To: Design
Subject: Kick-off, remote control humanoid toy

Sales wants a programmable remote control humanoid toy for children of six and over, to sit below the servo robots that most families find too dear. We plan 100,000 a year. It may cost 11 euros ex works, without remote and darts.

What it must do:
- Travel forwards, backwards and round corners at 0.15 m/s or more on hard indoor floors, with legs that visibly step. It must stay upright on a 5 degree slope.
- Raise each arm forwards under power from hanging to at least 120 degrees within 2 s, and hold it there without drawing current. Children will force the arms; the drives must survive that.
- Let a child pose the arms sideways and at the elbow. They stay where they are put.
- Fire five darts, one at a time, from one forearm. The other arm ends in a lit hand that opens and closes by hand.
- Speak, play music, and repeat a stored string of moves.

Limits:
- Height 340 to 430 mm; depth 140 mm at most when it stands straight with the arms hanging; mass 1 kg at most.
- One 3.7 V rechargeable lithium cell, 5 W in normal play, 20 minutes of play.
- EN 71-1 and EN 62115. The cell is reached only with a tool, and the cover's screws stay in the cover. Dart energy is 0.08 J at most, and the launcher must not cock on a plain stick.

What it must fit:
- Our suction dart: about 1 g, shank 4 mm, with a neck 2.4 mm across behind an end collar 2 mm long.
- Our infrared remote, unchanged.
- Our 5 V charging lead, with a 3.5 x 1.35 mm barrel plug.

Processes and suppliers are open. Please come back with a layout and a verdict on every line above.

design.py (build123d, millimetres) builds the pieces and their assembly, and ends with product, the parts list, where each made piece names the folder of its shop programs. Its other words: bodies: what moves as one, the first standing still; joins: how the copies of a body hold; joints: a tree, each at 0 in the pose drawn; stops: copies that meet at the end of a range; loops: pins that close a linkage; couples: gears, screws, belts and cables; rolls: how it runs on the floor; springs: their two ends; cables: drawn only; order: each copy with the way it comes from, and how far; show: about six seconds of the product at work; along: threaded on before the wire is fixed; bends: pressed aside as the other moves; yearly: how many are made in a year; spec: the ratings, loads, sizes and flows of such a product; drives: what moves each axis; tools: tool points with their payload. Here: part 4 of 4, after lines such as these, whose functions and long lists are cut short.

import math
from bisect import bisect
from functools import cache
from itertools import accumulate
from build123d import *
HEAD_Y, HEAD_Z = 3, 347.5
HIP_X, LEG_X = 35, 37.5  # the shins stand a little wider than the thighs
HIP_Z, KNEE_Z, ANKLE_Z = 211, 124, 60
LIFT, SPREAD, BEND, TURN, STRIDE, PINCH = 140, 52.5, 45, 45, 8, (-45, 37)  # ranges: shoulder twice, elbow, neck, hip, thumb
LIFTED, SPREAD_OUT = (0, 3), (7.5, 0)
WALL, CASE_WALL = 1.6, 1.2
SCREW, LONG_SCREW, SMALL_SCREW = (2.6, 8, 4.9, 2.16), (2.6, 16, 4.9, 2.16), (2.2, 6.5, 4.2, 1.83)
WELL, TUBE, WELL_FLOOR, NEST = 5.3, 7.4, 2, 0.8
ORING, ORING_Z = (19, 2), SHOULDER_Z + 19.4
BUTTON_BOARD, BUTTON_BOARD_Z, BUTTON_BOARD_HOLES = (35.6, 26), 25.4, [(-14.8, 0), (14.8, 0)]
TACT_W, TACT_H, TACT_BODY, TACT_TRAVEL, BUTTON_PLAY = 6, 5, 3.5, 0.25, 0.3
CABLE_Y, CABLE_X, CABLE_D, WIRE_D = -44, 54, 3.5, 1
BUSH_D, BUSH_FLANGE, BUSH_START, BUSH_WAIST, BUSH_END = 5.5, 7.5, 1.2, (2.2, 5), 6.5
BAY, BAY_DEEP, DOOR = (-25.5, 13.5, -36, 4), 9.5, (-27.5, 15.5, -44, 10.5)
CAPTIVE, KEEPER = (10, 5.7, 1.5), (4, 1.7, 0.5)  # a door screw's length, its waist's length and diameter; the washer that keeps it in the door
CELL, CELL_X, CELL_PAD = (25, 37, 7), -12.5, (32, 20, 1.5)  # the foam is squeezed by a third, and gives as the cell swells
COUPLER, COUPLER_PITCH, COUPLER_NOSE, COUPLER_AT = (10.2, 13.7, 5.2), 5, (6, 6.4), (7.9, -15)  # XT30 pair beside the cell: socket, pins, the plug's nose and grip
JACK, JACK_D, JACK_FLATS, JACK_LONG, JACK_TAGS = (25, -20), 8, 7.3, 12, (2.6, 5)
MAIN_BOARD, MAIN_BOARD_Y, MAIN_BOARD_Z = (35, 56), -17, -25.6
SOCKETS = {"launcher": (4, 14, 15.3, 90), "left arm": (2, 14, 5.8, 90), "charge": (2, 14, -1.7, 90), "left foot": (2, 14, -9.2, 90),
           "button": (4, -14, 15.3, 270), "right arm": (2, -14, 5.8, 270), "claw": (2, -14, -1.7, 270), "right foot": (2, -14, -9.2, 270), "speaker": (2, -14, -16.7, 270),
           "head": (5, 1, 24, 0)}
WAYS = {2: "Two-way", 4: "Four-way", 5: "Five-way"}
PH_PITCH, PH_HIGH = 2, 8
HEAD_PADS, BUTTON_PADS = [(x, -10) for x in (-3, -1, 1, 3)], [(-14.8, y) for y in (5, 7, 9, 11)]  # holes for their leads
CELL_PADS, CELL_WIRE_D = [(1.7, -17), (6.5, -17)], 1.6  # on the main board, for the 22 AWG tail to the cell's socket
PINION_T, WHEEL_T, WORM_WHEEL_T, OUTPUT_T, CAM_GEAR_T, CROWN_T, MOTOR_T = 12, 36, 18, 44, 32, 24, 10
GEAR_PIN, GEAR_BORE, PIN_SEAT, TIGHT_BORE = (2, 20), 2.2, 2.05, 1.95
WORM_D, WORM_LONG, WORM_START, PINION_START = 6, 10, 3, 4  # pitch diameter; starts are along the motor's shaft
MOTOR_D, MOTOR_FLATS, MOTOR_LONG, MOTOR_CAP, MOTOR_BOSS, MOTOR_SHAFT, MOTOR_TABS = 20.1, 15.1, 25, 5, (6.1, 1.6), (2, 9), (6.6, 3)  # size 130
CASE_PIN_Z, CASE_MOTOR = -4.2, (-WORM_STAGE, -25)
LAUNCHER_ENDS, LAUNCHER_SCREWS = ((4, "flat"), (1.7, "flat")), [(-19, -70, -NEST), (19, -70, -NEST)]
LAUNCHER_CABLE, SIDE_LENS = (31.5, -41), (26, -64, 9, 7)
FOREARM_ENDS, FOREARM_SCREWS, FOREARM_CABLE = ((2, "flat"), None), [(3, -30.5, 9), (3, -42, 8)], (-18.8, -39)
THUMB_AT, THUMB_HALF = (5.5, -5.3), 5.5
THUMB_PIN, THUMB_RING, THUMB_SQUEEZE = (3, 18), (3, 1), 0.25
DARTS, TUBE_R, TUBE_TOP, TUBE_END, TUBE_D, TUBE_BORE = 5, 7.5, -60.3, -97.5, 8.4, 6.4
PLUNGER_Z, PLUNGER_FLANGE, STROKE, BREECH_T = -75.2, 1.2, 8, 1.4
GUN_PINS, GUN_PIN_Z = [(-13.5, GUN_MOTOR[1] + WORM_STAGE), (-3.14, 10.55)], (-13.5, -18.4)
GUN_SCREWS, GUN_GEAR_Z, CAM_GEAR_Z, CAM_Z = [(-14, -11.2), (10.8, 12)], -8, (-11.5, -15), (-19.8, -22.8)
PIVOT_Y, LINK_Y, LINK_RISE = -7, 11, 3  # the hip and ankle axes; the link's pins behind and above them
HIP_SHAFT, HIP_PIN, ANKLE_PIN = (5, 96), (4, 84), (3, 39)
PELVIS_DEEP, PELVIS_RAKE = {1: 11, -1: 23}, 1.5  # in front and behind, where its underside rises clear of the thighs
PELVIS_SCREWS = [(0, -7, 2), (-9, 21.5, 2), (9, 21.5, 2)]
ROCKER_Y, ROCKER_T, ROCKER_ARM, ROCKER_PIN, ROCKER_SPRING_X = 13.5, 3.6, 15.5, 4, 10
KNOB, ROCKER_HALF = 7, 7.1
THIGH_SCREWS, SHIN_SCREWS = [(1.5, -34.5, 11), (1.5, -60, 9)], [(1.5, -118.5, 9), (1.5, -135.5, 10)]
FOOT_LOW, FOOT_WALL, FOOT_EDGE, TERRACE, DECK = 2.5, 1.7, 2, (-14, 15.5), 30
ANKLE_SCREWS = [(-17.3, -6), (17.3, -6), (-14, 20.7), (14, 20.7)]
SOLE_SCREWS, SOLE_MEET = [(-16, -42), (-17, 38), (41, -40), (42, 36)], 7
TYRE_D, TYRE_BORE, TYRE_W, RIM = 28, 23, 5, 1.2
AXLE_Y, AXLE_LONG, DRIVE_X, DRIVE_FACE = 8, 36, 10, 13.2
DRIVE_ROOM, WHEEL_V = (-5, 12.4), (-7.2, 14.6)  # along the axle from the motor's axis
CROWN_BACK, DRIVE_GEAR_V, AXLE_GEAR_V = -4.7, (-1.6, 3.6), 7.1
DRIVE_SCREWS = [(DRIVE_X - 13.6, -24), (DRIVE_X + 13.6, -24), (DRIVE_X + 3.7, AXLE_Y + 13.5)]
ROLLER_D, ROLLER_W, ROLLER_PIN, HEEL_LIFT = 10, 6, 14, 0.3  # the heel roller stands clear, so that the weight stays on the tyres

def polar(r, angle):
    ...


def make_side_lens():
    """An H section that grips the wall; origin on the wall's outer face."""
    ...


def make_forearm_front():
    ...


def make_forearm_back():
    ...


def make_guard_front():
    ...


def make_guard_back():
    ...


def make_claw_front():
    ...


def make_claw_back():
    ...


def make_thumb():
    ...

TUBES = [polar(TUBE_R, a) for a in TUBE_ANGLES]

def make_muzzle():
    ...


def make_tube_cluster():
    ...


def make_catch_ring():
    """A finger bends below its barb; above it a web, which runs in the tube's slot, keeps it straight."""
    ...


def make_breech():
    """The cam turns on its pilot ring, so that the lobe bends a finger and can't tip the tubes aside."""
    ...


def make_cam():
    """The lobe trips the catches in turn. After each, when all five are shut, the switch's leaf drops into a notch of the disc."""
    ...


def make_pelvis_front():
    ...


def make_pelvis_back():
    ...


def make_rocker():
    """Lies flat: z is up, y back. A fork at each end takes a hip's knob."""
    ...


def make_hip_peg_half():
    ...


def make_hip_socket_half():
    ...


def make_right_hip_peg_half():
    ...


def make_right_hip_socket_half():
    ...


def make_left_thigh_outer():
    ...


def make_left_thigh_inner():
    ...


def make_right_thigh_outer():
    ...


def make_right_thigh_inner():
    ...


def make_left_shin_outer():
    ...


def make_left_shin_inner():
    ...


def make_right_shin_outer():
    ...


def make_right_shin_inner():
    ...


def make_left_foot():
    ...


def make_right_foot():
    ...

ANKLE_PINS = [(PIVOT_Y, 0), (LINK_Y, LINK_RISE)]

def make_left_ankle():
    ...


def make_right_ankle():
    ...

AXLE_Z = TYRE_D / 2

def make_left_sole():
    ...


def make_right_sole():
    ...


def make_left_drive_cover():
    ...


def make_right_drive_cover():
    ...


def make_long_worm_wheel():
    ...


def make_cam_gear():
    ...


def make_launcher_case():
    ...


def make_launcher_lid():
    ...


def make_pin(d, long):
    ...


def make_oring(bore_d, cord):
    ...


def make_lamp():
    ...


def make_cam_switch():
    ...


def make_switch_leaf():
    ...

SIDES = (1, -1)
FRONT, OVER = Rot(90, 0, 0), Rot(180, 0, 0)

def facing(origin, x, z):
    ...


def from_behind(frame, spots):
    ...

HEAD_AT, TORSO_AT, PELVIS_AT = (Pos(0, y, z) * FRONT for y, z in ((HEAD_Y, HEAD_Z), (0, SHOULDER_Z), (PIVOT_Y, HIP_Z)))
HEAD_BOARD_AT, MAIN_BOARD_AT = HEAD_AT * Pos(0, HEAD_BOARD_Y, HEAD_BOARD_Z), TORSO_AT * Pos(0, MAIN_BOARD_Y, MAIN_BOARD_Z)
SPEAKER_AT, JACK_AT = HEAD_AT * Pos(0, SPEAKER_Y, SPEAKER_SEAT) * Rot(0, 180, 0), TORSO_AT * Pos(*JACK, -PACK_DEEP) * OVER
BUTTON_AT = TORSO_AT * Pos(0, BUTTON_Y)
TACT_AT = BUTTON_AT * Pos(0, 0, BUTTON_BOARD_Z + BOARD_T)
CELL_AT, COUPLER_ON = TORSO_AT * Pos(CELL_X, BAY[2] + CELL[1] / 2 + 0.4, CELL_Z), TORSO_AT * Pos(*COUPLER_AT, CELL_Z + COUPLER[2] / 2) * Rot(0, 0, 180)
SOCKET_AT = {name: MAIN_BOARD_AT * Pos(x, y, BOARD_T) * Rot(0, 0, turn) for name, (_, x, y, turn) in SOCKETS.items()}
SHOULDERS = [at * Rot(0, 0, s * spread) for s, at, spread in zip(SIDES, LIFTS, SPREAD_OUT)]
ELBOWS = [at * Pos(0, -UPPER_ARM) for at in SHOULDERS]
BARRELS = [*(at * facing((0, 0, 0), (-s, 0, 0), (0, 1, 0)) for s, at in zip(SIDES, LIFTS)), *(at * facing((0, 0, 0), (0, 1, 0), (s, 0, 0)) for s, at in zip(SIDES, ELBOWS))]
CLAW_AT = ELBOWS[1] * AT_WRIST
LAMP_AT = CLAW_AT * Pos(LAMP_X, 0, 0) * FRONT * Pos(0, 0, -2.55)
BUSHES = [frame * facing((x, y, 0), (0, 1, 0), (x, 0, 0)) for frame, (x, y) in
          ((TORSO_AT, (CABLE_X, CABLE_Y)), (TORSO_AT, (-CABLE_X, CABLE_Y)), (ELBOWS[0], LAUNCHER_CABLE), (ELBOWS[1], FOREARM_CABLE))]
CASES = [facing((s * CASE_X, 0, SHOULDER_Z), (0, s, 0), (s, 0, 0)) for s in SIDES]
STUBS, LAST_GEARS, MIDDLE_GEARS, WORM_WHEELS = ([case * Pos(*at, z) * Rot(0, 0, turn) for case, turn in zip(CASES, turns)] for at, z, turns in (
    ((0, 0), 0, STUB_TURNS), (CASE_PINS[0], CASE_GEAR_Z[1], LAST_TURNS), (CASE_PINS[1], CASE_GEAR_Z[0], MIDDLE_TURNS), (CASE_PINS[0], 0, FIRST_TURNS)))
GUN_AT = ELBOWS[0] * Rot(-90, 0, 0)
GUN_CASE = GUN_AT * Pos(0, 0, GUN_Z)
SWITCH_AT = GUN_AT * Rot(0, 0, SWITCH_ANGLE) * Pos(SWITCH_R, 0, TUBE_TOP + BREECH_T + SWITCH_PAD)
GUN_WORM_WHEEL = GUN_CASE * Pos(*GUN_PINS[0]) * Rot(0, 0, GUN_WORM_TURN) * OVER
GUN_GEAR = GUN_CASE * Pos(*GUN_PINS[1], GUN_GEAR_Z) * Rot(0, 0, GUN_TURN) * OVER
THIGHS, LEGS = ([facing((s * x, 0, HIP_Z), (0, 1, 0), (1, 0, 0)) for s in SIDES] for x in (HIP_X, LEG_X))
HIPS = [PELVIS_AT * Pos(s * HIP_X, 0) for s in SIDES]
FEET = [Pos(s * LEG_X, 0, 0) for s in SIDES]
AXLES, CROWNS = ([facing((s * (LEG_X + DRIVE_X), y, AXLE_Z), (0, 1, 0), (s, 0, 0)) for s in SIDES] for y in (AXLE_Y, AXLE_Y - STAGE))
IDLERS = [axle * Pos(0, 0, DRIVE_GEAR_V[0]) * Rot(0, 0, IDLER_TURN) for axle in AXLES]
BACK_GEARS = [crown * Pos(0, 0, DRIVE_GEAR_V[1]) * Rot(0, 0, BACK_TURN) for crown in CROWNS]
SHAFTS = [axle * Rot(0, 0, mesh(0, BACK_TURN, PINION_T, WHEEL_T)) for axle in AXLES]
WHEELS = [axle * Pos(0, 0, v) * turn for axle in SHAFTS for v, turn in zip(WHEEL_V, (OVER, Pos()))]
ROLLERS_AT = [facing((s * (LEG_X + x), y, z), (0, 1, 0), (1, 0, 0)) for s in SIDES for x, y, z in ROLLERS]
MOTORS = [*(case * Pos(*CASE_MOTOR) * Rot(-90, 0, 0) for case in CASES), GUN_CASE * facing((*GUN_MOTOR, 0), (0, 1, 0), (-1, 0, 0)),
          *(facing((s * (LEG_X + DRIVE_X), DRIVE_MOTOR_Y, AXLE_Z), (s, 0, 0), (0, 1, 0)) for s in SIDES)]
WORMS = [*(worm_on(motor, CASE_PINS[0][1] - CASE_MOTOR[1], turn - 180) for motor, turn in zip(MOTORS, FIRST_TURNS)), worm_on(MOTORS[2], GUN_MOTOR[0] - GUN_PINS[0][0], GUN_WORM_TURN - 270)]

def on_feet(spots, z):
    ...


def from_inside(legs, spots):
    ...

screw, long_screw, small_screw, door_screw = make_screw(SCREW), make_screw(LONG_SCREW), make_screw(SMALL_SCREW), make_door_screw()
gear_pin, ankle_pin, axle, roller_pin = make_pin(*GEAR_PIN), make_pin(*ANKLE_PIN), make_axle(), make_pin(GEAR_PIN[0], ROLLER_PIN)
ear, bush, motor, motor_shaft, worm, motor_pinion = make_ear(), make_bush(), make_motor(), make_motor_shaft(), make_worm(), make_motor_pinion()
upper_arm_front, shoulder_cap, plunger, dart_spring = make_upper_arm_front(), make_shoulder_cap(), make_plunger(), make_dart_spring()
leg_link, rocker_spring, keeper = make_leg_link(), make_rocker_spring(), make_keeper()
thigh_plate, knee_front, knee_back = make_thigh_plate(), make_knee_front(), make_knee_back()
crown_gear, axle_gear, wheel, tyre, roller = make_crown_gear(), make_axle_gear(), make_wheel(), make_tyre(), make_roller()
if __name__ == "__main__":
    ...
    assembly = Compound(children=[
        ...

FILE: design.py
        *[at * screw for at in from_behind(ELBOWS[0], LAUNCHER_SCREWS)],  # Launcher screw
        ELBOWS[0] * Pos(*SIDE_LENS[:2]) * make_side_lens(),  # Side lens-1
        GUN_CASE * make_launcher_case(),  # Launcher case-1
        GUN_CASE * make_launcher_lid(),  # Launcher lid-1
        *[GUN_CASE * Pos(*at, WALL) * small_screw for at in GUN_SCREWS],  # Launcher case screw
        *[GUN_CASE * Pos(*at, z) * gear_pin for at, z in zip(GUN_PINS, GUN_PIN_Z)],  # Launcher gear pin
        GUN_WORM_WHEEL * make_long_worm_wheel(),  # Long worm wheel-1
        GUN_CASE * make_cam_gear(),  # Cam gear-1
        GUN_CASE * Pos(0, 0, CAM_Z[0]) * make_cam(),  # Cam-1
        GUN_AT * make_muzzle(),  # Muzzle-1
        GUN_AT * make_tube_cluster(),  # Tube cluster-1
        GUN_AT * make_catch_ring(),  # Catch ring-1
        *[GUN_AT * Pos(*at, PLUNGER_Z) * plunger for at in TUBES],  # Plunger
        *[GUN_AT * Pos(*at, PLUNGER_Z + PLUNGER_FLANGE) * dart_spring for at in TUBES],  # Dart spring
        GUN_AT * Pos(0, 0, TUBE_TOP) * make_breech(),  # Breech plate-1
        GUN_AT * Pos(0, 0, TUBE_TOP + BREECH_T) * small_screw,  # Breech screw-1
        SWITCH_AT * make_cam_switch(),  # Cam switch-1
        SWITCH_AT * make_switch_leaf(),  # Cam switch leaf-1

        ELBOWS[1] * make_forearm_front(),  # Forearm front-1
        ELBOWS[1] * make_forearm_back(),  # Forearm back-1
        *[at * screw for at in from_behind(ELBOWS[1], FOREARM_SCREWS)],  # Forearm screw
        ELBOWS[1] * make_guard_front(),  # Guard front-1
        ELBOWS[1] * make_guard_back(),  # Guard back-1
        CLAW_AT * make_claw_front(),  # Claw front-1
        CLAW_AT * make_claw_back(),  # Claw back-1
        CLAW_AT * Pos(*THUMB_AT) * make_thumb(),  # Thumb-1
        CLAW_AT * Pos(*THUMB_AT, -THUMB_PIN[1] / 2) * make_pin(*THUMB_PIN),  # Thumb pin-1
        CLAW_AT * Pos(*THUMB_AT, (THUMB_RING[1] - THUMB_SQUEEZE) / 2 - THUMB_HALF - 0.05) * make_oring(*THUMB_RING),  # Thumb O-ring-1
        LAMP_AT * make_lamp(),  # Claw lamp-1

        PELVIS_AT * make_pelvis_front(),  # Pelvis front-1
        PELVIS_AT * make_pelvis_back(),  # Pelvis back-1
        *[at * screw for at in from_behind(PELVIS_AT, PELVIS_SCREWS)],  # Pelvis screw
        Pos(0, PIVOT_Y, HIP_Z + ROCKER_Y) * make_rocker(),  # Rocker-1
        *[PELVIS_AT * Pos(s * ROCKER_SPRING_X, ROCKER_Y, WALL - PELVIS_DEEP[-1]) * rocker_spring for s in SIDES],  # Rocker spring
        facing((-HIP_SHAFT[1] / 2, PIVOT_Y, HIP_Z), (0, 1, 0), (1, 0, 0)) * make_pin(*HIP_SHAFT),  # Hip shaft-1
        facing((-HIP_PIN[1] / 2, LINK_Y, HIP_Z + LINK_RISE), (0, 1, 0), (1, 0, 0)) * make_pin(*HIP_PIN),  # Hip pin-1
        HIPS[0] * make_hip_peg_half(),  # Hip peg half-1
        HIPS[0] * make_hip_socket_half(),  # Hip socket half-1
        HIPS[1] * make_right_hip_peg_half(),  # Right hip peg half-1
        HIPS[1] * make_right_hip_socket_half(),  # Right hip socket half-1
        *[at * Pos(LINK_Y, LINK_RISE) * leg_link for at in LEGS],  # Leg link
        THIGHS[0] * make_left_thigh_outer(),  # Left thigh outer-1
        THIGHS[0] * make_left_thigh_inner(),  # Left thigh inner-1
        THIGHS[1] * make_right_thigh_outer(),  # Right thigh outer-1
        THIGHS[1] * make_right_thigh_inner(),  # Right thigh inner-1
        *[at * screw for at in from_inside(THIGHS, THIGH_SCREWS)],  # Thigh screw
        *[Pos(s * HIP_X, 0, HIP_Z) * FRONT * thigh_plate for s in SIDES],  # Thigh plate
        *[Pos(s * LEG_X, 0, KNEE_Z) * FRONT * knee_front for s in SIDES],  # Knee front
        *[Pos(s * LEG_X, 0, KNEE_Z) * FRONT * knee_back for s in SIDES],  # Knee back
        LEGS[0] * make_left_shin_outer(),  # Left shin outer-1
        LEGS[0] * make_left_shin_inner(),  # Left shin inner-1
        LEGS[1] * make_right_shin_outer(),  # Right shin outer-1
        LEGS[1] * make_right_shin_inner(),  # Right shin inner-1
        *[at * screw for at in from_inside(LEGS, SHIN_SCREWS)],  # Shin screw

        FEET[0] * make_left_ankle(),  # Left ankle-1
        FEET[1] * make_right_ankle(),  # Right ankle-1
        *[at * Pos(y, ANKLE_Z - HIP_Z + z, -ANKLE_PIN[1] / 2) * ankle_pin for at in LEGS for y, z in ANKLE_PINS],  # Ankle pin
        *[at * OVER * screw for at in on_feet(ANKLE_SCREWS, DECK - FOOT_WALL)],  # Ankle screw
        FEET[0] * make_left_foot(),  # Left foot-1
        FEET[1] * make_right_foot(),  # Right foot-1
        FEET[0] * make_left_sole(),  # Left sole-1
        FEET[1] * make_right_sole(),  # Right sole-1
        *[at * OVER * screw for at in on_feet(SOLE_SCREWS, SOLE_MEET - WELL_FLOOR)],  # Sole screw
        FEET[0] * make_left_drive_cover(),  # Left drive cover-1
        FEET[1] * make_right_drive_cover(),  # Right drive cover-1
        *[at * small_screw for at in on_feet(DRIVE_SCREWS, AXLE_Z + WALL)],  # Drive cover screw
        *[at * Pos(0, 0, PINION_START) * Rot(0, 0, 180 / MOTOR_T) * motor_pinion for at in MOTORS[3:]],  # Motor pinion
        *[at * crown_gear for at in CROWNS],  # Crown gear
        *[at * Pos(0, 0, (sum(DRIVE_ROOM) - GEAR_PIN[1]) / 2) * gear_pin for at in CROWNS],  # Foot gear pin
        *[at * Pos(0, 0, AXLE_GEAR_V) * axle_gear for at in SHAFTS],  # Axle gear
        *[at * Pos(0, 0, (sum(WHEEL_V) - AXLE_LONG) / 2) * axle for at in SHAFTS],  # Axle
        *[at * wheel for at in WHEELS],  # Wheel
        *[at * Pos(0, 0, RIM) * tyre for at in WHEELS],  # Tyre
        *[at * roller for at in ROLLERS_AT],  # Roller
        *[at * Pos(0, 0, -ROLLER_PIN / 2) * roller_pin for at in ROLLERS_AT],  # Roller pin
    ])


# ---------------------------------------------------------------- The product

WHITE, BLACK, RED, SILVER, NATURAL = "#f2f2f4 plastic", "black plastic", "#b3121f paint", "#b4b6b9 paint", "#ece8dc plastic"
RUBY, CLEAR_RED = "#5a0d18 plastic", "#d0121e plastic"
ACETAL = "acetal (POM)"
MADE = {
    ("ABS", WHITE): ["Back", "Chest", "Battery door", "Face", "Skull", "Upper arm front", "Left upper arm back", "Right upper arm back", "Launcher front", "Launcher back", "Forearm front", "Forearm back",
                     "Left thigh outer", "Left thigh inner", "Right thigh outer", "Right thigh inner", "Left foot", "Right foot", "Left sole", "Right sole"],
    ("ABS", RED): ["Collar", "Crest", "Shoulder cap", "Rear cap", "Guard front", "Guard back", "Thigh plate", "Left shin outer", "Left shin inner", "Right shin outer", "Right shin inner"],
    ("ABS", SILVER): ["Barrel", "Barrel lid", "Hip peg half", "Hip socket half", "Right hip peg half", "Right hip socket half", "Knee front", "Knee back", "Left ankle", "Right ankle"],
    ("ABS", BLACK): ["Muzzle", "Breech plate", "Pelvis front", "Pelvis back", "Leg link", "Shoulder case", "Shoulder lid", "Launcher case", "Launcher lid", "Left drive cover", "Right drive cover"],
    ("ABS", CLEAR_RED): ["Tube cluster"],
    ("PC", RUBY): ["Bezel", "Button", "Visor", "Mouth lens", "Ear"],
    ("PC", CLEAR_RED): ["Side lens", "Claw front", "Claw back", "Thumb"],
    (ACETAL, NATURAL): ["Worm wheel", "Long worm wheel", "Double gear", "Clutch gear", "Left shoulder stub", "Right shoulder stub", "Spring cup", "Detent ring", "Elbow peg", "Cam gear", "Cam",
                        "Catch ring", "Plunger", "Rocker", "Crown gear", "Axle gear", "Wheel", "Roller"],
    ("PA6", NATURAL): ["Motor pinion"],
    ("TPE", "black rubber"): ["Tyre"],
    ("spring steel", "steel"): ["Clutch spring", "Dart spring", "Rocker spring"],
    ("FR4", "green plastic"): ["Main board", "Head board", "Button board"],
}
BOUGHT = {
    "TAPPING 2.6x8": ["Torso screw", "Head screw", "Clutch screw", "Pivot screw", "Upper arm screw", "Launcher screw", "Forearm screw", "Pelvis screw", "Thigh screw", "Shin screw", "Ankle screw", "Sole screw"],
    "TAPPING 2.6x16": ["Barrel screw"],
    "TAPPING 2.2x6.5": ["Button board screw", "Main board screw", "Head board screw", "Speaker screw", "Shoulder case screw", "Launcher case screw", "Breech screw", "Drive cover screw"],
    "ISO2338 2x20": ["Shoulder gear pin", "Launcher gear pin", "Foot gear pin"],
    "ISO2338 2x14": ["Roller pin"],
    "ISO2338 3x18": ["Thumb pin"],
    "ORING 19x2": ["Neck O-ring"],
    "ORING 3x1": ["Thumb O-ring"],
    "LED 3": ["Claw lamp"],
}
MOTOR_NAME, TACT_NAME, LEAF_NAME = "small brushed DC motor 130, 3.7 V, 13000 rpm", "tact switch 6 x 6, 5 high, 1.6 N, 12 V 50 mA", "leaf switch, normally open, 16 V 0.5 A"

pieces = {name: {"folder": name.lower().replace(" ", "_"), "material": material, "finish": finish} for (material, finish), names in MADE.items() for name in names}
pieces |= {name: {"bought": size} for size, names in BOUGHT.items() for name in names}
pieces |= {
    "Motor": {"bought": MOTOR_NAME, "finish": "zinc steel", "grams": 16.6},
    "Motor shaft": {"bought": MOTOR_NAME, "finish": "steel", "grams": 0.27},
    "Worm": {"bought": "worm, module 0.5, single start, 7 x 10, for a 2 mm shaft", "material": "PA6", "finish": NATURAL, "grams": 0.3},
    "Motor capacitor": {"bought": "ceramic capacitor 100 nF, 50 V, leaded", "finish": "#d9a23a plastic", "grams": 0.1},
    **{name: {"bought": f"steel shaft {size}, cut to length", "material": "steel", "finish": "steel", "grams": grams}
       for name, size, grams in (("Axle", f"2 x {AXLE_LONG} with a knurl and a flat at each end", 0.85), ("Ankle pin", "%g x %g" % ANKLE_PIN, 2.2), ("Hip pin", "%g x %g" % HIP_PIN, 8.3),
                                 ("Hip shaft", "%g x %g" % HIP_SHAFT, 14.8))},
    "Door screw": {"bought": "captive thread-forming screw 2.2 x 10 for battery covers, with a waisted shank", "material": "steel", "finish": "zinc steel", "grams": 0.3,
                   "threads": [{"male": True, "d": SMALL_SCREW[0], "pitch": -0.8, "from": [0, 0, -CAPTIVE[1]], "to": [0, 0, -CAPTIVE[0]]}]},
    "Retaining washer": {"bought": "nylon retaining washer for a 2.2 screw, 4 x 0.5, pushed over the thread", "material": "PA6", "finish": NATURAL, "grams": 0.01, "flexible": True},
    "Speaker": {"bought": "mylar cone loudspeaker, 36 across, 8 ohm 0.5 W", "finish": "zinc steel", "grams": 9},
    "Cell": {"bought": "lithium pouch cell 702535, 3.7 V, 0.6 Ah, 20 C, with protection board and thermistor", "finish": "aluminium", "grams": 14},
    "Power switch": {"bought": TACT_NAME, "finish": BLACK, "grams": 0.2},
    "Power switch key": {"bought": TACT_NAME, "finish": BLACK, "grams": 0.05},
    "Cam switch": {"bought": LEAF_NAME, "finish": BLACK, "grams": 0.1},
    "Cam switch leaf": {"bought": LEAF_NAME, "material": "phosphor bronze", "finish": "brass", "flexible": True},
    "Charging socket": {"bought": "DC panel socket 3.5 x 1.35, M8 x 0.75, 12 V 1 A", "finish": BLACK, "grams": 1,
                        "threads": [{"male": True, "d": JACK_D, "pitch": 0.75, "from": [0, 0, 0], "to": [0, 0, -JACK_LONG]}]},
    "Socket nut": {"bought": "panel nut M8 x 0.75, 2 high, as supplied with the socket", "material": "brass C360", "finish": "nickel", "grams": 0.6,
                   "threads": [{"male": False, "d": JACK_D, "pitch": 0.75, "from": [0, 0, 0], "to": [0, 0, 2]}]},
    "Cell pad": {"bought": "self-adhesive foam tape 32 x 20 x 1.5", "material": "EVA foam", "finish": "black foam", "grams": 0.1},
    **{f"Cell {part}": {"bought": f"XT30 in-line {part}, 2 ways, keyed, 15 A", "material": "PA6", "finish": "yellow plastic", "grams": 0.8} for part in ("plug", "socket")},
    "Cable bush": {"bought": "strain relief, moulded on the 3.5 mm cable by its supplier", "material": "PVC", "finish": BLACK, "grams": 0.1},
    **{f"{word} {part}": {"bought": f"JST PH {kind}, {ways} ways, 2 A", "material": "PA6", "finish": NATURAL, "grams": 0.05 * ways}
       for ways, word in WAYS.items() for part, kind in (("socket", "top entry header"), ("plug", "crimp plug"))},
}
for name in ("Detent ring", "Catch ring"):
    pieces[name]["flexible"] = True

UPWARD, DOWNWARD, AHEAD, BEHIND = [0, 0, 1], [0, 0, -1], [0, -1, 0], [0, 1, 0]
HANDS = ("left", "right")


def spot(place, *xyz):
    return [round(v, 4) for v in (place * Pos(*xyz)).position]


def way(place, x=0, y=0, z=1):
    return [round(b - a, 4) for a, b in zip(place.position, (place * Pos(x, y, z)).position)]


def copies(name, count, start=0):
    """The copies of a piece in the start-th lot of so many."""
    return [f"{name}-{start * count + k + 1}" for k in range(count)]


def numbered(names, n):
    return [f"{name}-{n}" for name in names]


BOARD_SOCKETS, BOARD_PLUGS = ([copy for ways, word in WAYS.items() for copy in copies(f"{word} {part}", sum(n == ways for n, *_ in SOCKETS.values()))] for part in ("socket", "plug"))
bodies, joints, couples = {"torso": []}, [], []


def hinge(name, on, moves, parts, place, axis=None, **more):
    bodies[moves] = parts
    joints.append({"name": name, "type": "hinge", "on": on, "moves": moves, "at": spot(place), "axis": axis or way(place), **more})


def train(on, drive, driver, stages):
    """Gears from a driven joint back to its motor: name, copies, place and ratio."""
    for name, parts, place, ratio in stages:
        hinge(name, on, name, parts, place)
        couples.append({"follows": name, "drive": drive, "ratio": ratio, "between": [parts[0], driver]})
        drive, driver = name, parts[0]


ARM_BACKS = [f"{hand.title()} upper arm back-1" for hand in HANDS]
HIP_HALVES = [(f"{name} peg half-1", f"{name} socket half-1") for name in ("Hip", "Right hip")]
STEP_DOWN, WIDE = -WHEEL_T / PINION_T, [SPREAD - out for out in SPREAD_OUT]
hinge("neck", "torso", "head", [*numbered(["Face", "Skull", "Crest", "Visor", "Mouth lens", "Head board", "Speaker", "Neck O-ring"], 1), *copies("Ear", 2), *copies("Head screw", 4),
                                *copies("Head board screw", 2), *copies("Speaker screw", 2)], Pos(0, HEAD_Y, ORING_Z), range=[-TURN, TURN], holds_by=["Neck O-ring-1", "Back-1"])
MOTOR_PARTS = ["Motor", "Motor capacitor"]
FOREARMS = [[*numbered(["Launcher front", "Launcher back", "Side lens", "Launcher case", "Launcher lid", "Muzzle", "Tube cluster", "Catch ring", "Breech plate", "Breech screw", "Cam switch",
                        "Cam switch leaf"], 1), *numbered(MOTOR_PARTS, 3), *copies("Launcher screw", 2), *copies("Launcher case screw", 2), *copies("Launcher gear pin", 2), *copies("Dart spring", DARTS)],
            [*numbered(["Forearm front", "Forearm back", "Guard front", "Guard back", "Claw front", "Claw back", "Thumb pin", "Thumb O-ring", "Claw lamp"], 1), *copies("Forearm screw", 2)]]
BARREL_PARTS, CLUTCH_PARTS = ["Barrel", "Barrel lid", "Barrel screw", "Detent ring"], ["Clutch gear", "Clutch spring", "Spring cup", "Clutch screw"]
for k, (s, hand) in enumerate(zip(SIDES, HANDS)):
    n, Hand, fork = k + 1, hand.title(), ("Launcher", "Forearm")[k]
    hinge(f"{hand} lift", "torso", f"{hand} shoulder", [f"{Hand} shoulder stub-1", *numbered([*CLUTCH_PARTS, *BARREL_PARTS], n), f"Detent ring-{n + 4}"], CASES[k], [-1, 0, 0],
          range=[-LIFTED[k], LIFT - LIFTED[k]])
    hinge(f"{hand} spread", f"{hand} shoulder", f"{hand} upper arm", numbered(["Upper arm front", "Upper arm screw", "Pivot screw", "Rear cap", "Shoulder cap", "Elbow peg"], n)
          + [ARM_BACKS[k], *numbered(BARREL_PARTS, n + 2)], SHOULDERS[k], way(SHOULDERS[k], z=s), range=[-SPREAD_OUT[k], WIDE[k]], after={f"{hand} lift": 90},
          holds_by=[f"Detent ring-{n}", f"Upper arm front-{n}"])
    hinge(f"{hand} elbow", f"{hand} upper arm", f"{hand} forearm", FOREARMS[k] + numbered(["Pivot screw", "Cable bush"], n + 2), ELBOWS[k], way(ELBOWS[k], z=-s), range=[0, BEND],
          after={f"{hand} spread": WIDE[k], f"{hand} lift": 90}, holds_by=[f"Detent ring-{n + 2}", f"{fork} front-1"])
    train("torso", f"{hand} lift", f"Clutch gear-{n}", [
        (f"{hand} shoulder gear 3", [f"Double gear-{n + 2}"], LAST_GEARS[k], s * OUTPUT_T / PINION_T), (f"{hand} shoulder gear 2", [f"Double gear-{n}"], MIDDLE_GEARS[k], STEP_DOWN),
        (f"{hand} shoulder gear 1", [f"Worm wheel-{n}"], WORM_WHEELS[k], STEP_DOWN), (f"{hand} shoulder rotor", numbered(["Worm", "Motor shaft"], n), WORMS[k], WORM_WHEEL_T)])
    hinge(f"{hand} hip", "torso", f"{hand} leg", [*HIP_HALVES[k], *numbered(["Thigh plate", "Knee front", "Knee back"], n), *copies("Thigh screw", 2, k), *copies("Shin screw", 2, k),
          *(f"{Hand} {part} {side}-1" for part in ("thigh", "shin") for side in ("outer", "inner"))], LEGS[k] * Pos(PIVOT_Y, 0), range=[-STRIDE, STRIDE], holds_by="load")
    hinge(f"{hand} ankle", f"{hand} leg", f"{hand} foot", [*(f"{Hand} {part}-1" for part in ("ankle", "foot", "sole", "drive cover")), *copies("Ankle pin", 2, k), f"Foot gear pin-{n}",
          *numbered(MOTOR_PARTS, n + 3), *copies("Ankle screw", 4, k), *copies("Sole screw", 4, k), *copies("Drive cover screw", 3, k), *copies("Roller pin", 2, k)],
          LEGS[k] * Pos(PIVOT_Y, ANKLE_Z - HIP_Z), range=[-STRIDE, STRIDE])
    hinge(f"{hand} link", "torso", f"{hand} link", [f"Leg link-{n}"], LEGS[k] * Pos(LINK_Y, LINK_RISE), range=[-STRIDE, STRIDE])
    hinge(f"{hand} wheels", f"{hand} foot", f"{hand} wheels", [*numbered(["Axle", "Axle gear"], n), *copies("Wheel", 2, k), *copies("Tyre", 2, k)], AXLES[k], [1, 0, 0])
    train(f"{hand} foot", f"{hand} wheels", f"Axle gear-{n}", [
        (f"{hand} foot gear 3", [f"Double gear-{n + 7}"], BACK_GEARS[k], s * STEP_DOWN), (f"{hand} foot gear 2", [f"Double gear-{n + 5}"], IDLERS[k], STEP_DOWN),
        (f"{hand} foot gear 1", [f"Crown gear-{n}"], CROWNS[k], STEP_DOWN), (f"{hand} foot rotor", [f"Motor pinion-{n}", f"Motor shaft-{n + 3}"], MOTORS[k + 3], -CROWN_T / MOTOR_T)])
    for j, end in enumerate(("toe", "heel")):
        hinge(f"{hand} {end} roller", f"{hand} foot", f"{hand} {end} roller", [f"Roller-{2 * k + j + 1}"], ROLLERS_AT[2 * k + j])
hinge("rocker", "torso", "rocker", ["Rocker-1"], Pos(0, PIVOT_Y, HIP_Z + ROCKER_Y), range=[-STRIDE, STRIDE])
hinge("thumb", "right forearm", "thumb", ["Thumb-1"], CLAW_AT * Pos(*THUMB_AT), range=list(PINCH), after={"right spread": SPREAD}, holds_by=["Thumb O-ring-1", "Thumb-1"])
hinge("fire", "left forearm", "cam", ["Cam gear-1", "Cam-1"], GUN_CASE * Pos(0, 0, CAM_GEAR_Z[0]))
train("left forearm", "fire", "Cam gear-1", [("launcher gear 2", ["Double gear-5"], GUN_GEAR, CAM_GEAR_T / PINION_T), ("launcher gear 1", ["Long worm wheel-1"], GUN_WORM_WHEEL, STEP_DOWN),
                                             ("launcher rotor", ["Worm-3", "Motor shaft-3"], WORMS[2], -WORM_WHEEL_T)])
for n, at in enumerate(TUBES, 1):
    bodies[f"plunger {n}"] = [f"Plunger-{n}"]
    joints.append({"name": f"load {n}", "type": "slide", "on": "left forearm", "moves": f"plunger {n}", "at": spot(GUN_AT, *at, PLUNGER_Z), "axis": way(GUN_AT), "range": [0, STROKE]})
bodies["button"] = ["Button-1", "Power switch key-1"]  # the button only lies on the key, with play behind its bezel
joints.append({"name": "press", "type": "slide", "on": "torso", "moves": "button", "at": spot(TACT_AT), "axis": BEHIND, "range": [0, TACT_TRAVEL], "holds_by": ["Power switch key-1", "Power switch-1"]})

joins = [
    *([part, on, "glue"] for part, on in (("Collar-1", "Chest-1"), ("Visor-1", "Face-1"), ("Mouth lens-1", "Face-1"), ("Crest-1", "Face-1"), ("Ear-1", "Face-1"), ("Ear-2", "Face-1"),
                                          ("Guard front-1", "Forearm front-1"), ("Guard back-1", "Forearm back-1"), ("Thigh plate-1", "Left thigh outer-1"), ("Thigh plate-2", "Right thigh outer-1"),
                                          ("Shoulder cap-1", "Upper arm front-1"), ("Shoulder cap-2", "Upper arm front-2"), ("Claw back-1", "Claw front-1"),
                                          *HIP_HALVES, ("Knee front-1", "Knee back-1"), ("Knee front-2", "Knee back-2"))),
    *([f"Rear cap-{n}", on, "glue"] for n, on in enumerate(ARM_BACKS, 1)),
    *([f"{part}-{n}", f"{on}-{n + skip}", "press"] for part, on, skip in (("Motor pinion", "Motor shaft", 3), ("Axle gear", "Axle", 0)) for n in (1, 2)),
    *([f"Worm-{n}", f"Motor shaft-{n}", "press"] for n in (1, 2, 3)),
    *([f"Wheel-{n}", on, "press"] for n in (1, 2, 3, 4) for on in (f"Axle-{(n + 1) // 2}", f"Tyre-{n}")),
    *([pin, f"{hand.title()} ankle-1", "press"] for k, hand in enumerate(HANDS) for pin in copies("Ankle pin", 2, k)),
    ["Cam-1", "Cam gear-1", "press"], ["Cam switch-1", "Breech plate-1", "glue"], ["Power switch-1", "Button board-1", "solder"], ["Cell pad-1", "Battery door-1", "glue"],
    *([f"Motor capacitor-{n}", f"Motor-{n}", "solder"] for n in range(1, len(MOTORS) + 1)),
    *([socket, "Main board-1", "solder"] for socket in BOARD_SOCKETS),
    # Plugs hold by their contacts' friction and come out by hand
    *([plug, socket, "press"] for plug, socket in (*zip(BOARD_PLUGS, BOARD_SOCKETS), ("Cell plug-1", "Cell socket-1"))),
]


def put(parts, side=None, travel=30, **more):
    return {"put": [parts] if isinstance(parts, str) else parts, **({"from": side, "travel": travel} if side else {}), **more}


def group(name, *steps):
    return {"group": name, "steps": list(steps)}


def rotor_steps(n, gear_name):
    return group(f"motor {n}", put([f"Motor-{n}", f"Motor shaft-{n}"]), put(gear_name, way(MOTORS[n - 1]), 12), put(f"Motor capacitor-{n}", way(MOTORS[n - 1], z=-1), 10))


def barrel_steps(n):
    lid_side = way(BARRELS[n - 1], z=-1)
    return put([f"Detent ring-{k}" for k in ((n, n + 4) if n <= 2 else (n,))], lid_side), put(f"Barrel lid-{n}", lid_side), put(f"Barrel screw-{n}", lid_side)


def arm_steps(k):
    n, hand, inward, ahead, behind = k + 1, HANDS[k], [-SIDES[k], 0, 0], way(SHOULDERS[k]), way(SHOULDERS[k], z=-1)
    return [
        group(f"{hand} clutch", put(f"{hand.title()} shoulder stub-1"), *(put(f"{part}-{n}", inward, 20) for part in CLUTCH_PARTS)),
        rotor_steps(n, f"Worm-{n}"),
        group(f"{hand} arm", put(f"Shoulder case-{n}"), put(copies("Shoulder gear pin", 2, k), inward), put(f"@{hand} clutch", inward, 50), put(f"Double gear-{n + 2}", inward),
              put(f"Double gear-{n}", inward), put(f"Worm wheel-{n}", inward), put(f"@motor {n}", inward), put(f"Shoulder lid-{n}", inward), put(copies("Shoulder case screw", 3, k), inward),
              put(f"Barrel-{n}", way(BARRELS[k])), *barrel_steps(n), put(ARM_BACKS[k], behind, 55), put(f"@{hand} forearm", ahead, 60), put(f"Upper arm front-{n}", ahead),
              put(numbered(["Pivot screw", "Upper arm screw"], n), behind, 50), put(f"Rear cap-{n}", behind), put(f"Shoulder cap-{n}", ahead))]


def leg_steps(k):
    """Gears are laid into the sole shaft by shaft. Knee, hip and foot are laid into the outer shells, which locate them."""
    n, hand, Hand, s = k + 1, HANDS[k], HANDS[k].title(), SIDES[k]
    out, inward, (peg_half, socket_half) = [s, 0, 0], [-s, 0, 0], HIP_HALVES[k]
    return [
        rotor_steps(n + 3, f"Motor pinion-{n}"),
        *(group(f"wheel {j}", put(f"Wheel-{j}"), put(f"Tyre-{j}", way(WHEELS[j - 1]), 10)) for j in (2 * k + 1, 2 * k + 2)),
        *(group(f"roller {j}", put(f"Roller-{j}"), put(f"Roller pin-{j}", out, 15)) for j in (2 * k + 1, 2 * k + 2)),
        group(f"{hand} layshaft", put(f"Foot gear pin-{n}"), put(f"Crown gear-{n}", out), put(f"Double gear-{n + 7}", out)),
        group(f"{hand} axle", put(f"Axle-{n}"), put(f"Axle gear-{n}", out), put(f"Double gear-{n + 5}", inward), put(f"@wheel {2 * k + 1}", inward), put(f"@wheel {2 * k + 2}", out)),
        group(f"{hand} dome", put(f"{Hand} foot-1"), put(f"{Hand} ankle-1", UPWARD), put(copies("Ankle screw", 4, k), DOWNWARD, 40), put(f"Leg link-{n}", UPWARD),
              put(copies("Ankle pin", 2, k), out, 45)),
        group(f"{hand} foot", put(f"{Hand} sole-1"), put([f"@roller {2 * k + 1}", f"@roller {2 * k + 2}"], UPWARD), put(f"@{hand} layshaft", UPWARD), put(f"@{hand} axle", UPWARD),
              put(f"@motor {n + 3}", UPWARD), put(f"{Hand} drive cover-1", UPWARD), put(copies("Drive cover screw", 3, k), UPWARD), put(f"@{hand} dome", UPWARD),
              put(copies("Sole screw", 4, k), DOWNWARD)),
        group(f"{hand} knee", put(f"Knee back-{n}"), put(f"Knee front-{n}", AHEAD)),
        group(f"{hand} hip", put(socket_half), put(peg_half, AHEAD)),
        group(f"{hand} shin", put(f"{Hand} shin outer-1"), put(f"@{hand} knee", inward)),
        group(f"{hand} leg", put(f"{Hand} thigh outer-1"), put(f"@{hand} hip", inward), put(f"@{hand} shin", inward),
              put(f"@{hand} foot", path=[[-3.2 * s, 0, 0], [0, 0, -6], [0, -2.7, 0], [0, 0, -175]]),  # the link goes up through knee and hip
              put(f"{Hand} shin inner-1", inward, 40), put(copies("Shin screw", 2, k), inward, 50), put(f"{Hand} thigh inner-1", inward, 40), put(copies("Thigh screw", 2, k), inward, 50),
              put(f"Thigh plate-{n}", AHEAD))]


GUN_UP, GUN_DOWN, CLAW_AHEAD, CLAW_BEHIND = (way(at, z=z) for at in (GUN_AT, CLAW_AT) for z in (1, -1))
order = [
    *(group(f"elbow {n}", put(f"Barrel-{n + 2}"), put(f"Elbow peg-{n}", way(BARRELS[n + 1], z=-1)), *barrel_steps(n + 2)) for n in (1, 2)),
    rotor_steps(3, "Worm-3"),
    group("launcher drive", put("Launcher case-1"), put(copies("Launcher gear pin", 2), GUN_UP), *(put(part, GUN_UP) for part in ("Cam gear-1", "Double gear-5", "Long worm wheel-1", "@motor 3", "Launcher lid-1")),
          put(copies("Launcher case screw", 2), GUN_UP), put("Cam-1", GUN_DOWN)),
    group("tubes", put("Muzzle-1"), put("Tube cluster-1", GUN_UP), put("Catch ring-1", GUN_UP, 40), put(copies("Plunger", DARTS), GUN_UP), put(copies("Dart spring", DARTS), GUN_UP),
          put("Breech plate-1", GUN_UP), put("Breech screw-1", GUN_UP), put(["Cam switch-1", "Cam switch leaf-1"], GUN_UP), put("@launcher drive", GUN_UP)),
    group("left forearm", put("Launcher back-1"), put("@tubes", AHEAD, 50), put("@elbow 1", AHEAD, 45), put(["Side lens-1", "Cable bush-3"], AHEAD), put("Launcher front-1", AHEAD),
          put([*copies("Launcher screw", 2), "Pivot screw-3"], BEHIND, 50)),
    group("claw", put("Claw front-1"), put("Thumb pin-1", CLAW_BEHIND), put(["Thumb-1", "Claw lamp-1"], CLAW_BEHIND), put("Thumb O-ring-1", CLAW_BEHIND), put("Claw back-1", CLAW_BEHIND)),
    group("right forearm", put("Forearm back-1"), put("@elbow 2", CLAW_AHEAD, 45), put("@claw", CLAW_AHEAD), put("Cable bush-4", CLAW_AHEAD), put("Forearm front-1", CLAW_AHEAD),
          put([*copies("Forearm screw", 2), "Pivot screw-4"], CLAW_BEHIND, 50), put("Guard back-1", CLAW_BEHIND), put("Guard front-1", CLAW_AHEAD)),
    *arm_steps(0), *arm_steps(1), *leg_steps(0), *leg_steps(1),
    group("pair of legs", put("@left leg"), put(["Hip shaft-1", "Hip pin-1"], [-1, 0, 0], 50), put("@right leg", [-1, 0, 0], 50), put("Rocker-1", UPWARD)),
    group("legs", put("Pelvis front-1"), put("@pair of legs", BEHIND, 50), put(copies("Rocker spring", 2), BEHIND), put("Pelvis back-1", BEHIND), put(copies("Pelvis screw", 3), BEHIND, 40)),
    group("skull", put("Skull-1"), put("Speaker-1", AHEAD), put(copies("Speaker screw", 2), AHEAD)),
    group("head", put("Face-1"), put(["Visor-1", "Mouth lens-1"], BEHIND, 40), put("Head board-1", BEHIND), put(copies("Head board screw", 2), BEHIND), put("@skull", BEHIND),
          put(copies("Head screw", 4), BEHIND, 50), put("Crest-1", UPWARD), put("Ear-1", [1, 0, 0]), put("Ear-2", [-1, 0, 0]), put("Neck O-ring-1", in_place="opened")),
    group("button board", put("Button board-1"), put(["Power switch-1", "Power switch key-1"], AHEAD)),
    group("chest", put("Chest-1"), put("Collar-1", AHEAD), put("Bezel-1", BEHIND, 40), put("Button-1", BEHIND, 40), put("@button board", BEHIND, 40), put(copies("Button board screw", 2), BEHIND)),
    group("main board", put("Main board-1"), put(BOARD_SOCKETS, AHEAD)),
    put("Back-1"), put("Charging socket-1", BEHIND), put("Socket nut-1", AHEAD, 45), put("@main board", AHEAD), put(copies("Main board screw", 4), AHEAD),
    put("@legs", AHEAD, 100), put("@left arm", AHEAD, 60), put("@right arm", AHEAD, 60), put("@head", AHEAD, 80), put(copies("Cable bush", 2), AHEAD),
    put(BOARD_PLUGS, AHEAD, 10), put("@chest", AHEAD, 50), put(copies("Torso screw", 4), BEHIND, 65),
    group("cell's coupling", put("Cell socket-1"), put("Cell plug-1", UPWARD, 10)),
    group("door", put("Battery door-1"), put("Cell pad-1", AHEAD), put(copies("Door screw", 2), BEHIND), put(copies("Retaining washer", 2), AHEAD)),
    put("Cell-1", BEHIND), put("@cell's coupling", BEHIND), put("@door", BEHIND),
]

# ---------------------------------------------------------------- Cables

WIRE_BEND, CABLE_BEND = 3.2, 11  # radii: of a wire in its diameters, and of an arm cable
COLOURS = "red", "black", "yellow", "blue"


def at(place, *corners, body="torso"):
    return [(body, (place * Pos(*corner)).position) for corner in corners]


def cable(corners, d, finish, radii):
    """A cable that runs straight from corner to corner, each a body and a point, and bends round them at their radii."""
    runs = [(b[1] - a[1]).normalized() for a, b in zip(corners, corners[1:])]
    through = [(*corners[0], runs[0])]
    for (body, corner), before, after, r in zip(corners[1:], runs, runs[1:], radii):
        reach = r * math.tan(math.radians(before.get_angle(after) / 2))
        through += [(body, corner - before * reach, before), (body, corner + after * reach, after)]
    return {"d": d, "finish": finish, "through": [[body, *([round(v, 3) for v in vector] for vector in vectors)] for body, *vectors in (*through, (*corners[-1], runs[-1]))]}


def leads(starts, shared, step, ends, d=WIRE_D):
    """Wires from their starts to their ends. On the way between they lie side by side, a step apart."""
    wires = []
    for k, (start, end, colour) in enumerate(zip(starts, ends, COLOURS)):
        corners = [*start, *((body, corner + Vector(step) * (k - (len(starts) - 1) / 2)) for body, corner in shared), *end]
        wires.append(cable(corners, d, f"{colour} plastic", [WIRE_BEND * d] * len(corners)))
    return wires


def row(ways, pitch=PH_PITCH):
    return [pitch * (k - (ways - 1) / 2) for k in range(ways)]


def from_plug(name, rise):
    return [at(SOCKET_AT[name], (x, 0, PH_HIGH), (x, 0, PH_HIGH + rise)) for x in row(SOCKETS[name][0])]


def cores(bush, ways, body="torso"):
    """Where each core of an arm cable goes into its jacket."""
    return [at(bush, *((*polar(0.8, 45 + 360 * k / ways), -BUSH_END - z) for z in (3.6, 0)), body=body) for k in range(ways)]


def outward(starts):
    return [start[::-1] for start in starts]


def arm_cable(k, loop, radii):
    """The loop's corners are fixed to the torso down to its lowest point, and to the forearm from there."""
    arm, low = f"{HANDS[k]} forearm", min(range(len(loop)), key=lambda j: loop[j][2])
    corners = [*at(BUSHES[k], (0, 0, -BUSH_END), (0, 0, CABLE_BEND)), *at(Pos(), *loop[:low]), *at(Pos(), *loop[low:], body=arm), *at(BUSHES[k + 2], (0, 0, radii[-1]), (0, 0, -BUSH_END), body=arm)]
    return cable(corners, CABLE_D, "black rubber", [CABLE_BEND, *radii[:-1], CABLE_BEND])


def shoulder_leads(k):
    """Round the corner of the pelvis, and under the gear case to the motor's tags."""
    s, (x, y), low = SIDES[k], CASE_MOTOR, CASE_MOTOR[1] + TAG
    ends = [at(CASES[k], (-22, low, -10.5), (-22, low, 0), (x - MOTOR_TABS[0] - 0.2, low, 0)), at(CASES[k], (-21, low, -12), (-21, low, -3), (-7, low, -3), (x + MOTOR_TABS[0] - 0.2, low, -0.5))]
    return leads(from_plug(f"{HANDS[k]} arm", 4), at(TORSO_AT, (s * 7, -16, -9), (s * 7, -45, -6 + 6 * s), (s * 10, -47.5, s * 21)), (0.8, 0, 0.8), ends)


def foot_leads(k):
    """Down behind the rocker, out beside the link's pin, in front of the leg's screws and past the ankle's axis."""
    s, leg, foot, motor = SIDES[k], f"{HANDS[k]} leg", f"{HANDS[k]} foot", MOTORS[k + 3]
    shared = [*at(Pos(), (s * 15.2, 5, 252), (s * 15.2, 5, HIP_Z + LINK_RISE)),
              *at(Pos(), (s * 29.5, 4.5, HIP_Z + LINK_RISE), (s * 31, -3.9, 190), (s * 31.5, -3.9, 133), (s * 31.5, 2, 116), (s * 31.5, 2, 108), (s * 31.5, -4, 98), (s * 31.5, -4, 70), body=leg),
              *at(FEET[k], (s * -4, -3, 54), (s * -8, -5, 36), (s * -8, -5, 20), (s * -9, -36, 13), body=foot)]
    ends = [[*at(FEET[k], (s * -8, -50 - j, 14 - j), body=foot), *at(motor, (x, 0, TAG - 5.3 - j), (x, 0, TAG - 0.5), body=foot)] for x, j in ((-MOTOR_TABS[0], 0), (MOTOR_TABS[0], 1.3))]
    return leads(from_plug(f"{HANDS[k]} foot", 4), shared, (s * 0.75, 0.75, 0.75), ends)


def up_the_neck(x, z):
    """With a bow for the head to turn in."""
    return [*at(TORSO_AT, (x, 17, z - HEAD_Y)), *at(HEAD_AT, (x + 1.5, -30, z + 1), (x, -22, z), body="head")]


TAG, GUN = -MOTOR_LONG - MOTOR_TABS[1] + 0.4, "left forearm"
# Rails: the cell (3.7 V, 12 A) feeds the bridges and the amplifier through the XT30 pair (15 A), 22 AWG leads and a 7 A fuse; five stalled motors and
# the amplifier draw 5.5 A from a full cell. A regulator makes 3 V, 50 mA for the controller, the bridges' logic, the receiver and the lamps.
# Motors (2.64 ohm, 1.4 A at 3.7 V): each has a DRV8837 bridge (1.8 A), a PH plug (2 A), and a resettable fuse in its lead that holds 0.5 A and opens
# in seconds on the 1.1 A of a stall. They are on "left arm", "right arm", "left foot", "right foot" and "launcher".
# The cam switch goes to a controller input, on "launcher", through the left arm cable; when it opens, the bridge brakes the cam between two darts.
# Claw lamp: a controller output, on "claw", through the right arm cable. Speaker: the PAM8301 amplifier, on "speaker". Infrared receiver and eyes: on "head".
# Power button and its lamps: on "button". A press enables the regulator, and the controller holds it on. The next press, idling or a reset lets go:
# the 3 V rail dies, all five bridges open, and under 10 uA leave the cell. The remote's stop key puts the five bridges to sleep.
cables = [
    arm_cable(0, [(64, 30, 240), (68, 37, 160), (112, 23, 128), (158, 8, 142), (157, 1, 180)], [15, 70, 42, 30, 26, 8]),
    arm_cable(1, [(-62, 31, 240), (-66, 48, 190), (-96, 42, 138), (-111, -7, 151)], [20, 80, 20, 22, 11.5]),
    *shoulder_leads(0), *shoulder_leads(1), *foot_leads(0), *foot_leads(1),
    *leads(from_plug("launcher", 8), at(TORSO_AT, (15, -16, -4), (16, -31, -7), (32, -35, -13), (42, -44, -11)), (0.75, -0.75, 0.75), cores(BUSHES[0], 4)),
    *leads(from_plug("claw", 12), at(TORSO_AT, (-15, -30, 4), (-18, -33, 12), (-32, -35, 13), (-42, -44, 11)), (0.75, 0.75, 0.75), cores(BUSHES[1], 2)),
    *leads(outward(cores(BUSHES[2], 4, GUN)), [], (0, 0, 0), [
        at(ELBOWS[0], (21.3, -40, 8), (21.1, -35, 9.6), body=GUN), at(ELBOWS[0], (21, -35, -3.6), body=GUN),
        at(ELBOWS[0], (21.6, -58.5, -0.6), (20.2, -57.8, 9), (18, -55.8, 13.6), body=GUN), at(ELBOWS[0], (21.2, -55.5, 0.6), (20.6, -55.4, 7), (19.3, -55.3, 11.6), body=GUN)]),
    *leads(outward(cores(BUSHES[3], 2, "right forearm")), [], (0, 0, 0), [at(LAMP_AT, (x, 0, -11), (x, 0, -4), body="right forearm") for x in row(2, 2.5)]),
    *leads(from_plug("head", 15), up_the_neck(0, 2), (1.2, 0, 0), [at(HEAD_BOARD_AT, (x, y, -15), (x, y, 0), body="head") for x, y in HEAD_PADS]),
    *leads(from_plug("speaker", 9), at(TORSO_AT, (-1, -27, -9), (-3, -3, -8), (-6, 9, -7)) + up_the_neck(-2.5, -3), (1.2, 0, 0), [at(SPEAKER_AT, (x, -11.2, -20), (x, -11.2, -4.1), body="head") for x in row(2, -3)]),
    *leads(from_plug("button", 14), [], (0, 0, 0), [at(BUTTON_AT, (x, y, BUTTON_BOARD_Z - 7), (x, y, BUTTON_BOARD_Z)) for x, y in BUTTON_PADS[::-1]]),
    *leads([at(MAIN_BOARD_AT, (*pad, 0)) for pad in CELL_PADS], [], (0, 0, 0),
           [at(COUPLER_ON, (x, COUPLER_AT[1] - MAIN_BOARD_Y - CELL_PADS[0][1], 0), (x, COUPLER[1], 0)) for x in row(2, -COUPLER_PITCH)], CELL_WIRE_D),
    *leads([at(CELL_AT, (CELL[0] / 2, CELL[1] / 2 - 3.2 + y, COUPLER[2] / 2)) for y in row(2, 2.5)], [], (0, 0, 0),
           [at(COUPLER_ON, (x, COUPLER_AT[1] - BAY[2] - CELL[1] + 2.8 + x / 2, 0), (x, -COUPLER_NOSE[1], 0)) for x in row(2, -COUPLER_PITCH)], CELL_WIRE_D),
    *leads(from_plug("charge", 4), at(TORSO_AT, (18.7, -28, -12)), (0, 1.5, 0), [at(JACK_AT, (x, 9, -23), (x, 9, -15.5), (x, 0.8, -15.5)) for x in (0, -JACK_TAGS[0])]),
]

product = {
    "name": "Le Neng K2 remote control humanoid toy",
    "yearly": 100000,
    "pieces": pieces,
    "bodies": bodies,
    "joins": joins,
    "joints": joints,
    "couples": couples,
    "loops": [
        *({"between": [f"{hand} link", f"{hand} foot"], "at": spot(leg, LINK_Y, ANKLE_Z - HIP_Z + LINK_RISE, 0), "axis": [1, 0, 0]} for hand, leg in zip(HANDS, LEGS)),
        # A hip's knob slides outward and down in its fork as it swings
        *({"between": ["rocker", f"{hand} leg"], "type": "slot", "at": [s * ROCKER_ARM, PIVOT_Y, HIP_Z + ROCKER_Y], "axis": [s * ROCKER_ARM, 0, ROCKER_Y], "along": [s * ROCKER_Y, 0, -ROCKER_ARM]}
          for s, hand in zip(SIDES, HANDS)),
    ],
    "stops": [
        *({"joint": "neck", "at": s * TURN, "between": ["Face-1", "Chest-1"]} for s in SIDES),
        *({"joint": f"{hand} spread", "at": at, "between": [ARM_BACKS[n - 1], f"{part}-{n}"]} for n, hand in enumerate(HANDS, 1)
          for at, part in ((-SPREAD_OUT[n - 1], "Barrel lid"), (WIDE[n - 1], "Barrel"))),
        *({"joint": f"{hand} lift", "at": at - LIFTED[k], "between": [f"{hand.title()} shoulder stub-1", f"Shoulder case-{k + 1}"]} for k, hand in enumerate(HANDS) for at in (0, LIFT)),
        *({"joint": "left hip", "at": s * STRIDE, "between": ["Hip socket half-1", "Hip pin-1"]} for s in SIDES),
        *({"joint": f"{hand} ankle", "at": s * STRIDE, "between": [f"{hand.title()} shin outer-1", f"Ankle pin-{2 * n}"]} for n, hand in enumerate(HANDS, 1) for s in SIDES),
        *({"joint": f"{hand} elbow", "at": at, "between": [f"{fork} back-1", f"{part}-{n}"]} for n, hand, fork in zip((3, 4), HANDS, ("Launcher", "Forearm")) for at, part in ((0, "Barrel"), (BEND, "Barrel lid"))),
        *({"joint": f"load {n}", "at": at, "between": [f"Plunger-{n}", part]} for n in range(1, DARTS + 1) for at, part in ((0, "Tube cluster-1"), (STROKE, "Breech plate-1"))),
    ],
    # A dart cocks its plunger, and a finger of the catch ring holds the dart by its neck until the cam comes round; the darts lie in the box
    "bends": [*([f"Detent ring-{n}", post] for n, post in enumerate((*copies("Upper arm front", 2), "Launcher front-1", "Forearm front-1", *ARM_BACKS), 1)),
              ["Catch ring-1", "Cam-1"], ["Cam switch leaf-1", "Cam-1"]],
    "springs": [
        *({"copy": f"Dart spring-{n}", "from": [f"plunger {n}", spot(GUN_AT, *at, PLUNGER_Z + PLUNGER_FLANGE)], "to": ["left forearm", spot(GUN_AT, *at, TUBE_TOP)]} for n, at in enumerate(TUBES, 1)),
        *({"copy": f"Rocker spring-{n}", "from": ["torso", spot(PELVIS_AT, s * ROCKER_SPRING_X, ROCKER_Y, WALL - PELVIS_DEEP[-1])],
           "to": ["rocker", spot(PELVIS_AT, s * ROCKER_SPRING_X, ROCKER_Y, -ROCKER_HALF)]} for n, s in enumerate(SIDES, 1)),
    ],

    # The heel rollers touch and turn only when it leans back
    "rolls": {"along": AHEAD, "wheels": [*([f"{hand} wheels", *copies("Tyre", 2, k)] for k, hand in enumerate(HANDS)),
                                         *([f"{hand} {end} roller", f"Roller-{2 * k + j + 1}"] for k, hand in enumerate(HANDS) for j, end in enumerate(("toe", "heel")))]},
    # Each motor gives 1 mN m at 9500 rpm and, behind its bridge and fuse, stalls at 2.9 mN m. Shoulders 594 to 1, whose peak is the clutch's; feet 65 to 1; launcher 144 to 1
    "drives": [
        *({"joint": f"{hand} lift", "by": numbered(["Motor", "Motor shaft"], n), "rated": 0.2, "peak": 0.33, "speed": 90} for n, hand in enumerate(HANDS, 1)),
        *({"joint": f"{hand} wheels", "by": numbered(["Motor", "Motor shaft"], n), "rated": 0.035, "peak": 0.11, "speed": 800} for n, hand in enumerate(HANDS, 4)),
        {"joint": "fire", "by": ["Motor-3", "Motor shaft-3"], "rated": 0.05, "peak": 0.14, "speed": 380},
    ],
    "tools": [{"on": "Tube cluster-1", "at": spot(GUN_AT, 0, 0, TUBE_END), "payload_kg": 0.005}],  # five darts
    "cables": cables,
    "order": order,
    "show": [
        {"light": True, "seconds": 0.3},
        {"move": {"roll": 120, "left spread": WIDE[0], "right spread": SPREAD, "neck": 30}, "seconds": 1},
        {"move": {"left hip": STRIDE, "left elbow": 30, "right elbow": 30, "right lift": 135, "left lift": 40}, "seconds": 1.5},
        {"move": {"left hip": -STRIDE, "left elbow": 0, "right elbow": 0, "right lift": 40, "left lift": 90, "neck": -30, "thumb": PINCH[0]}, "seconds": 1.2},
        {"move": {"left hip": 0, "left spread": 0, "right spread": 0, "neck": 0, "fire": 360, "thumb": 0}, "seconds": 1},
        {"move": {"roll": 0, "left lift": 0, "right lift": 0}, "seconds": 1.2},
    ],
    "spec": {"size": [None, 120, 385], "grams": 850, "volts": 3.7, "watts": 5, "run_hours": 0.33},
}
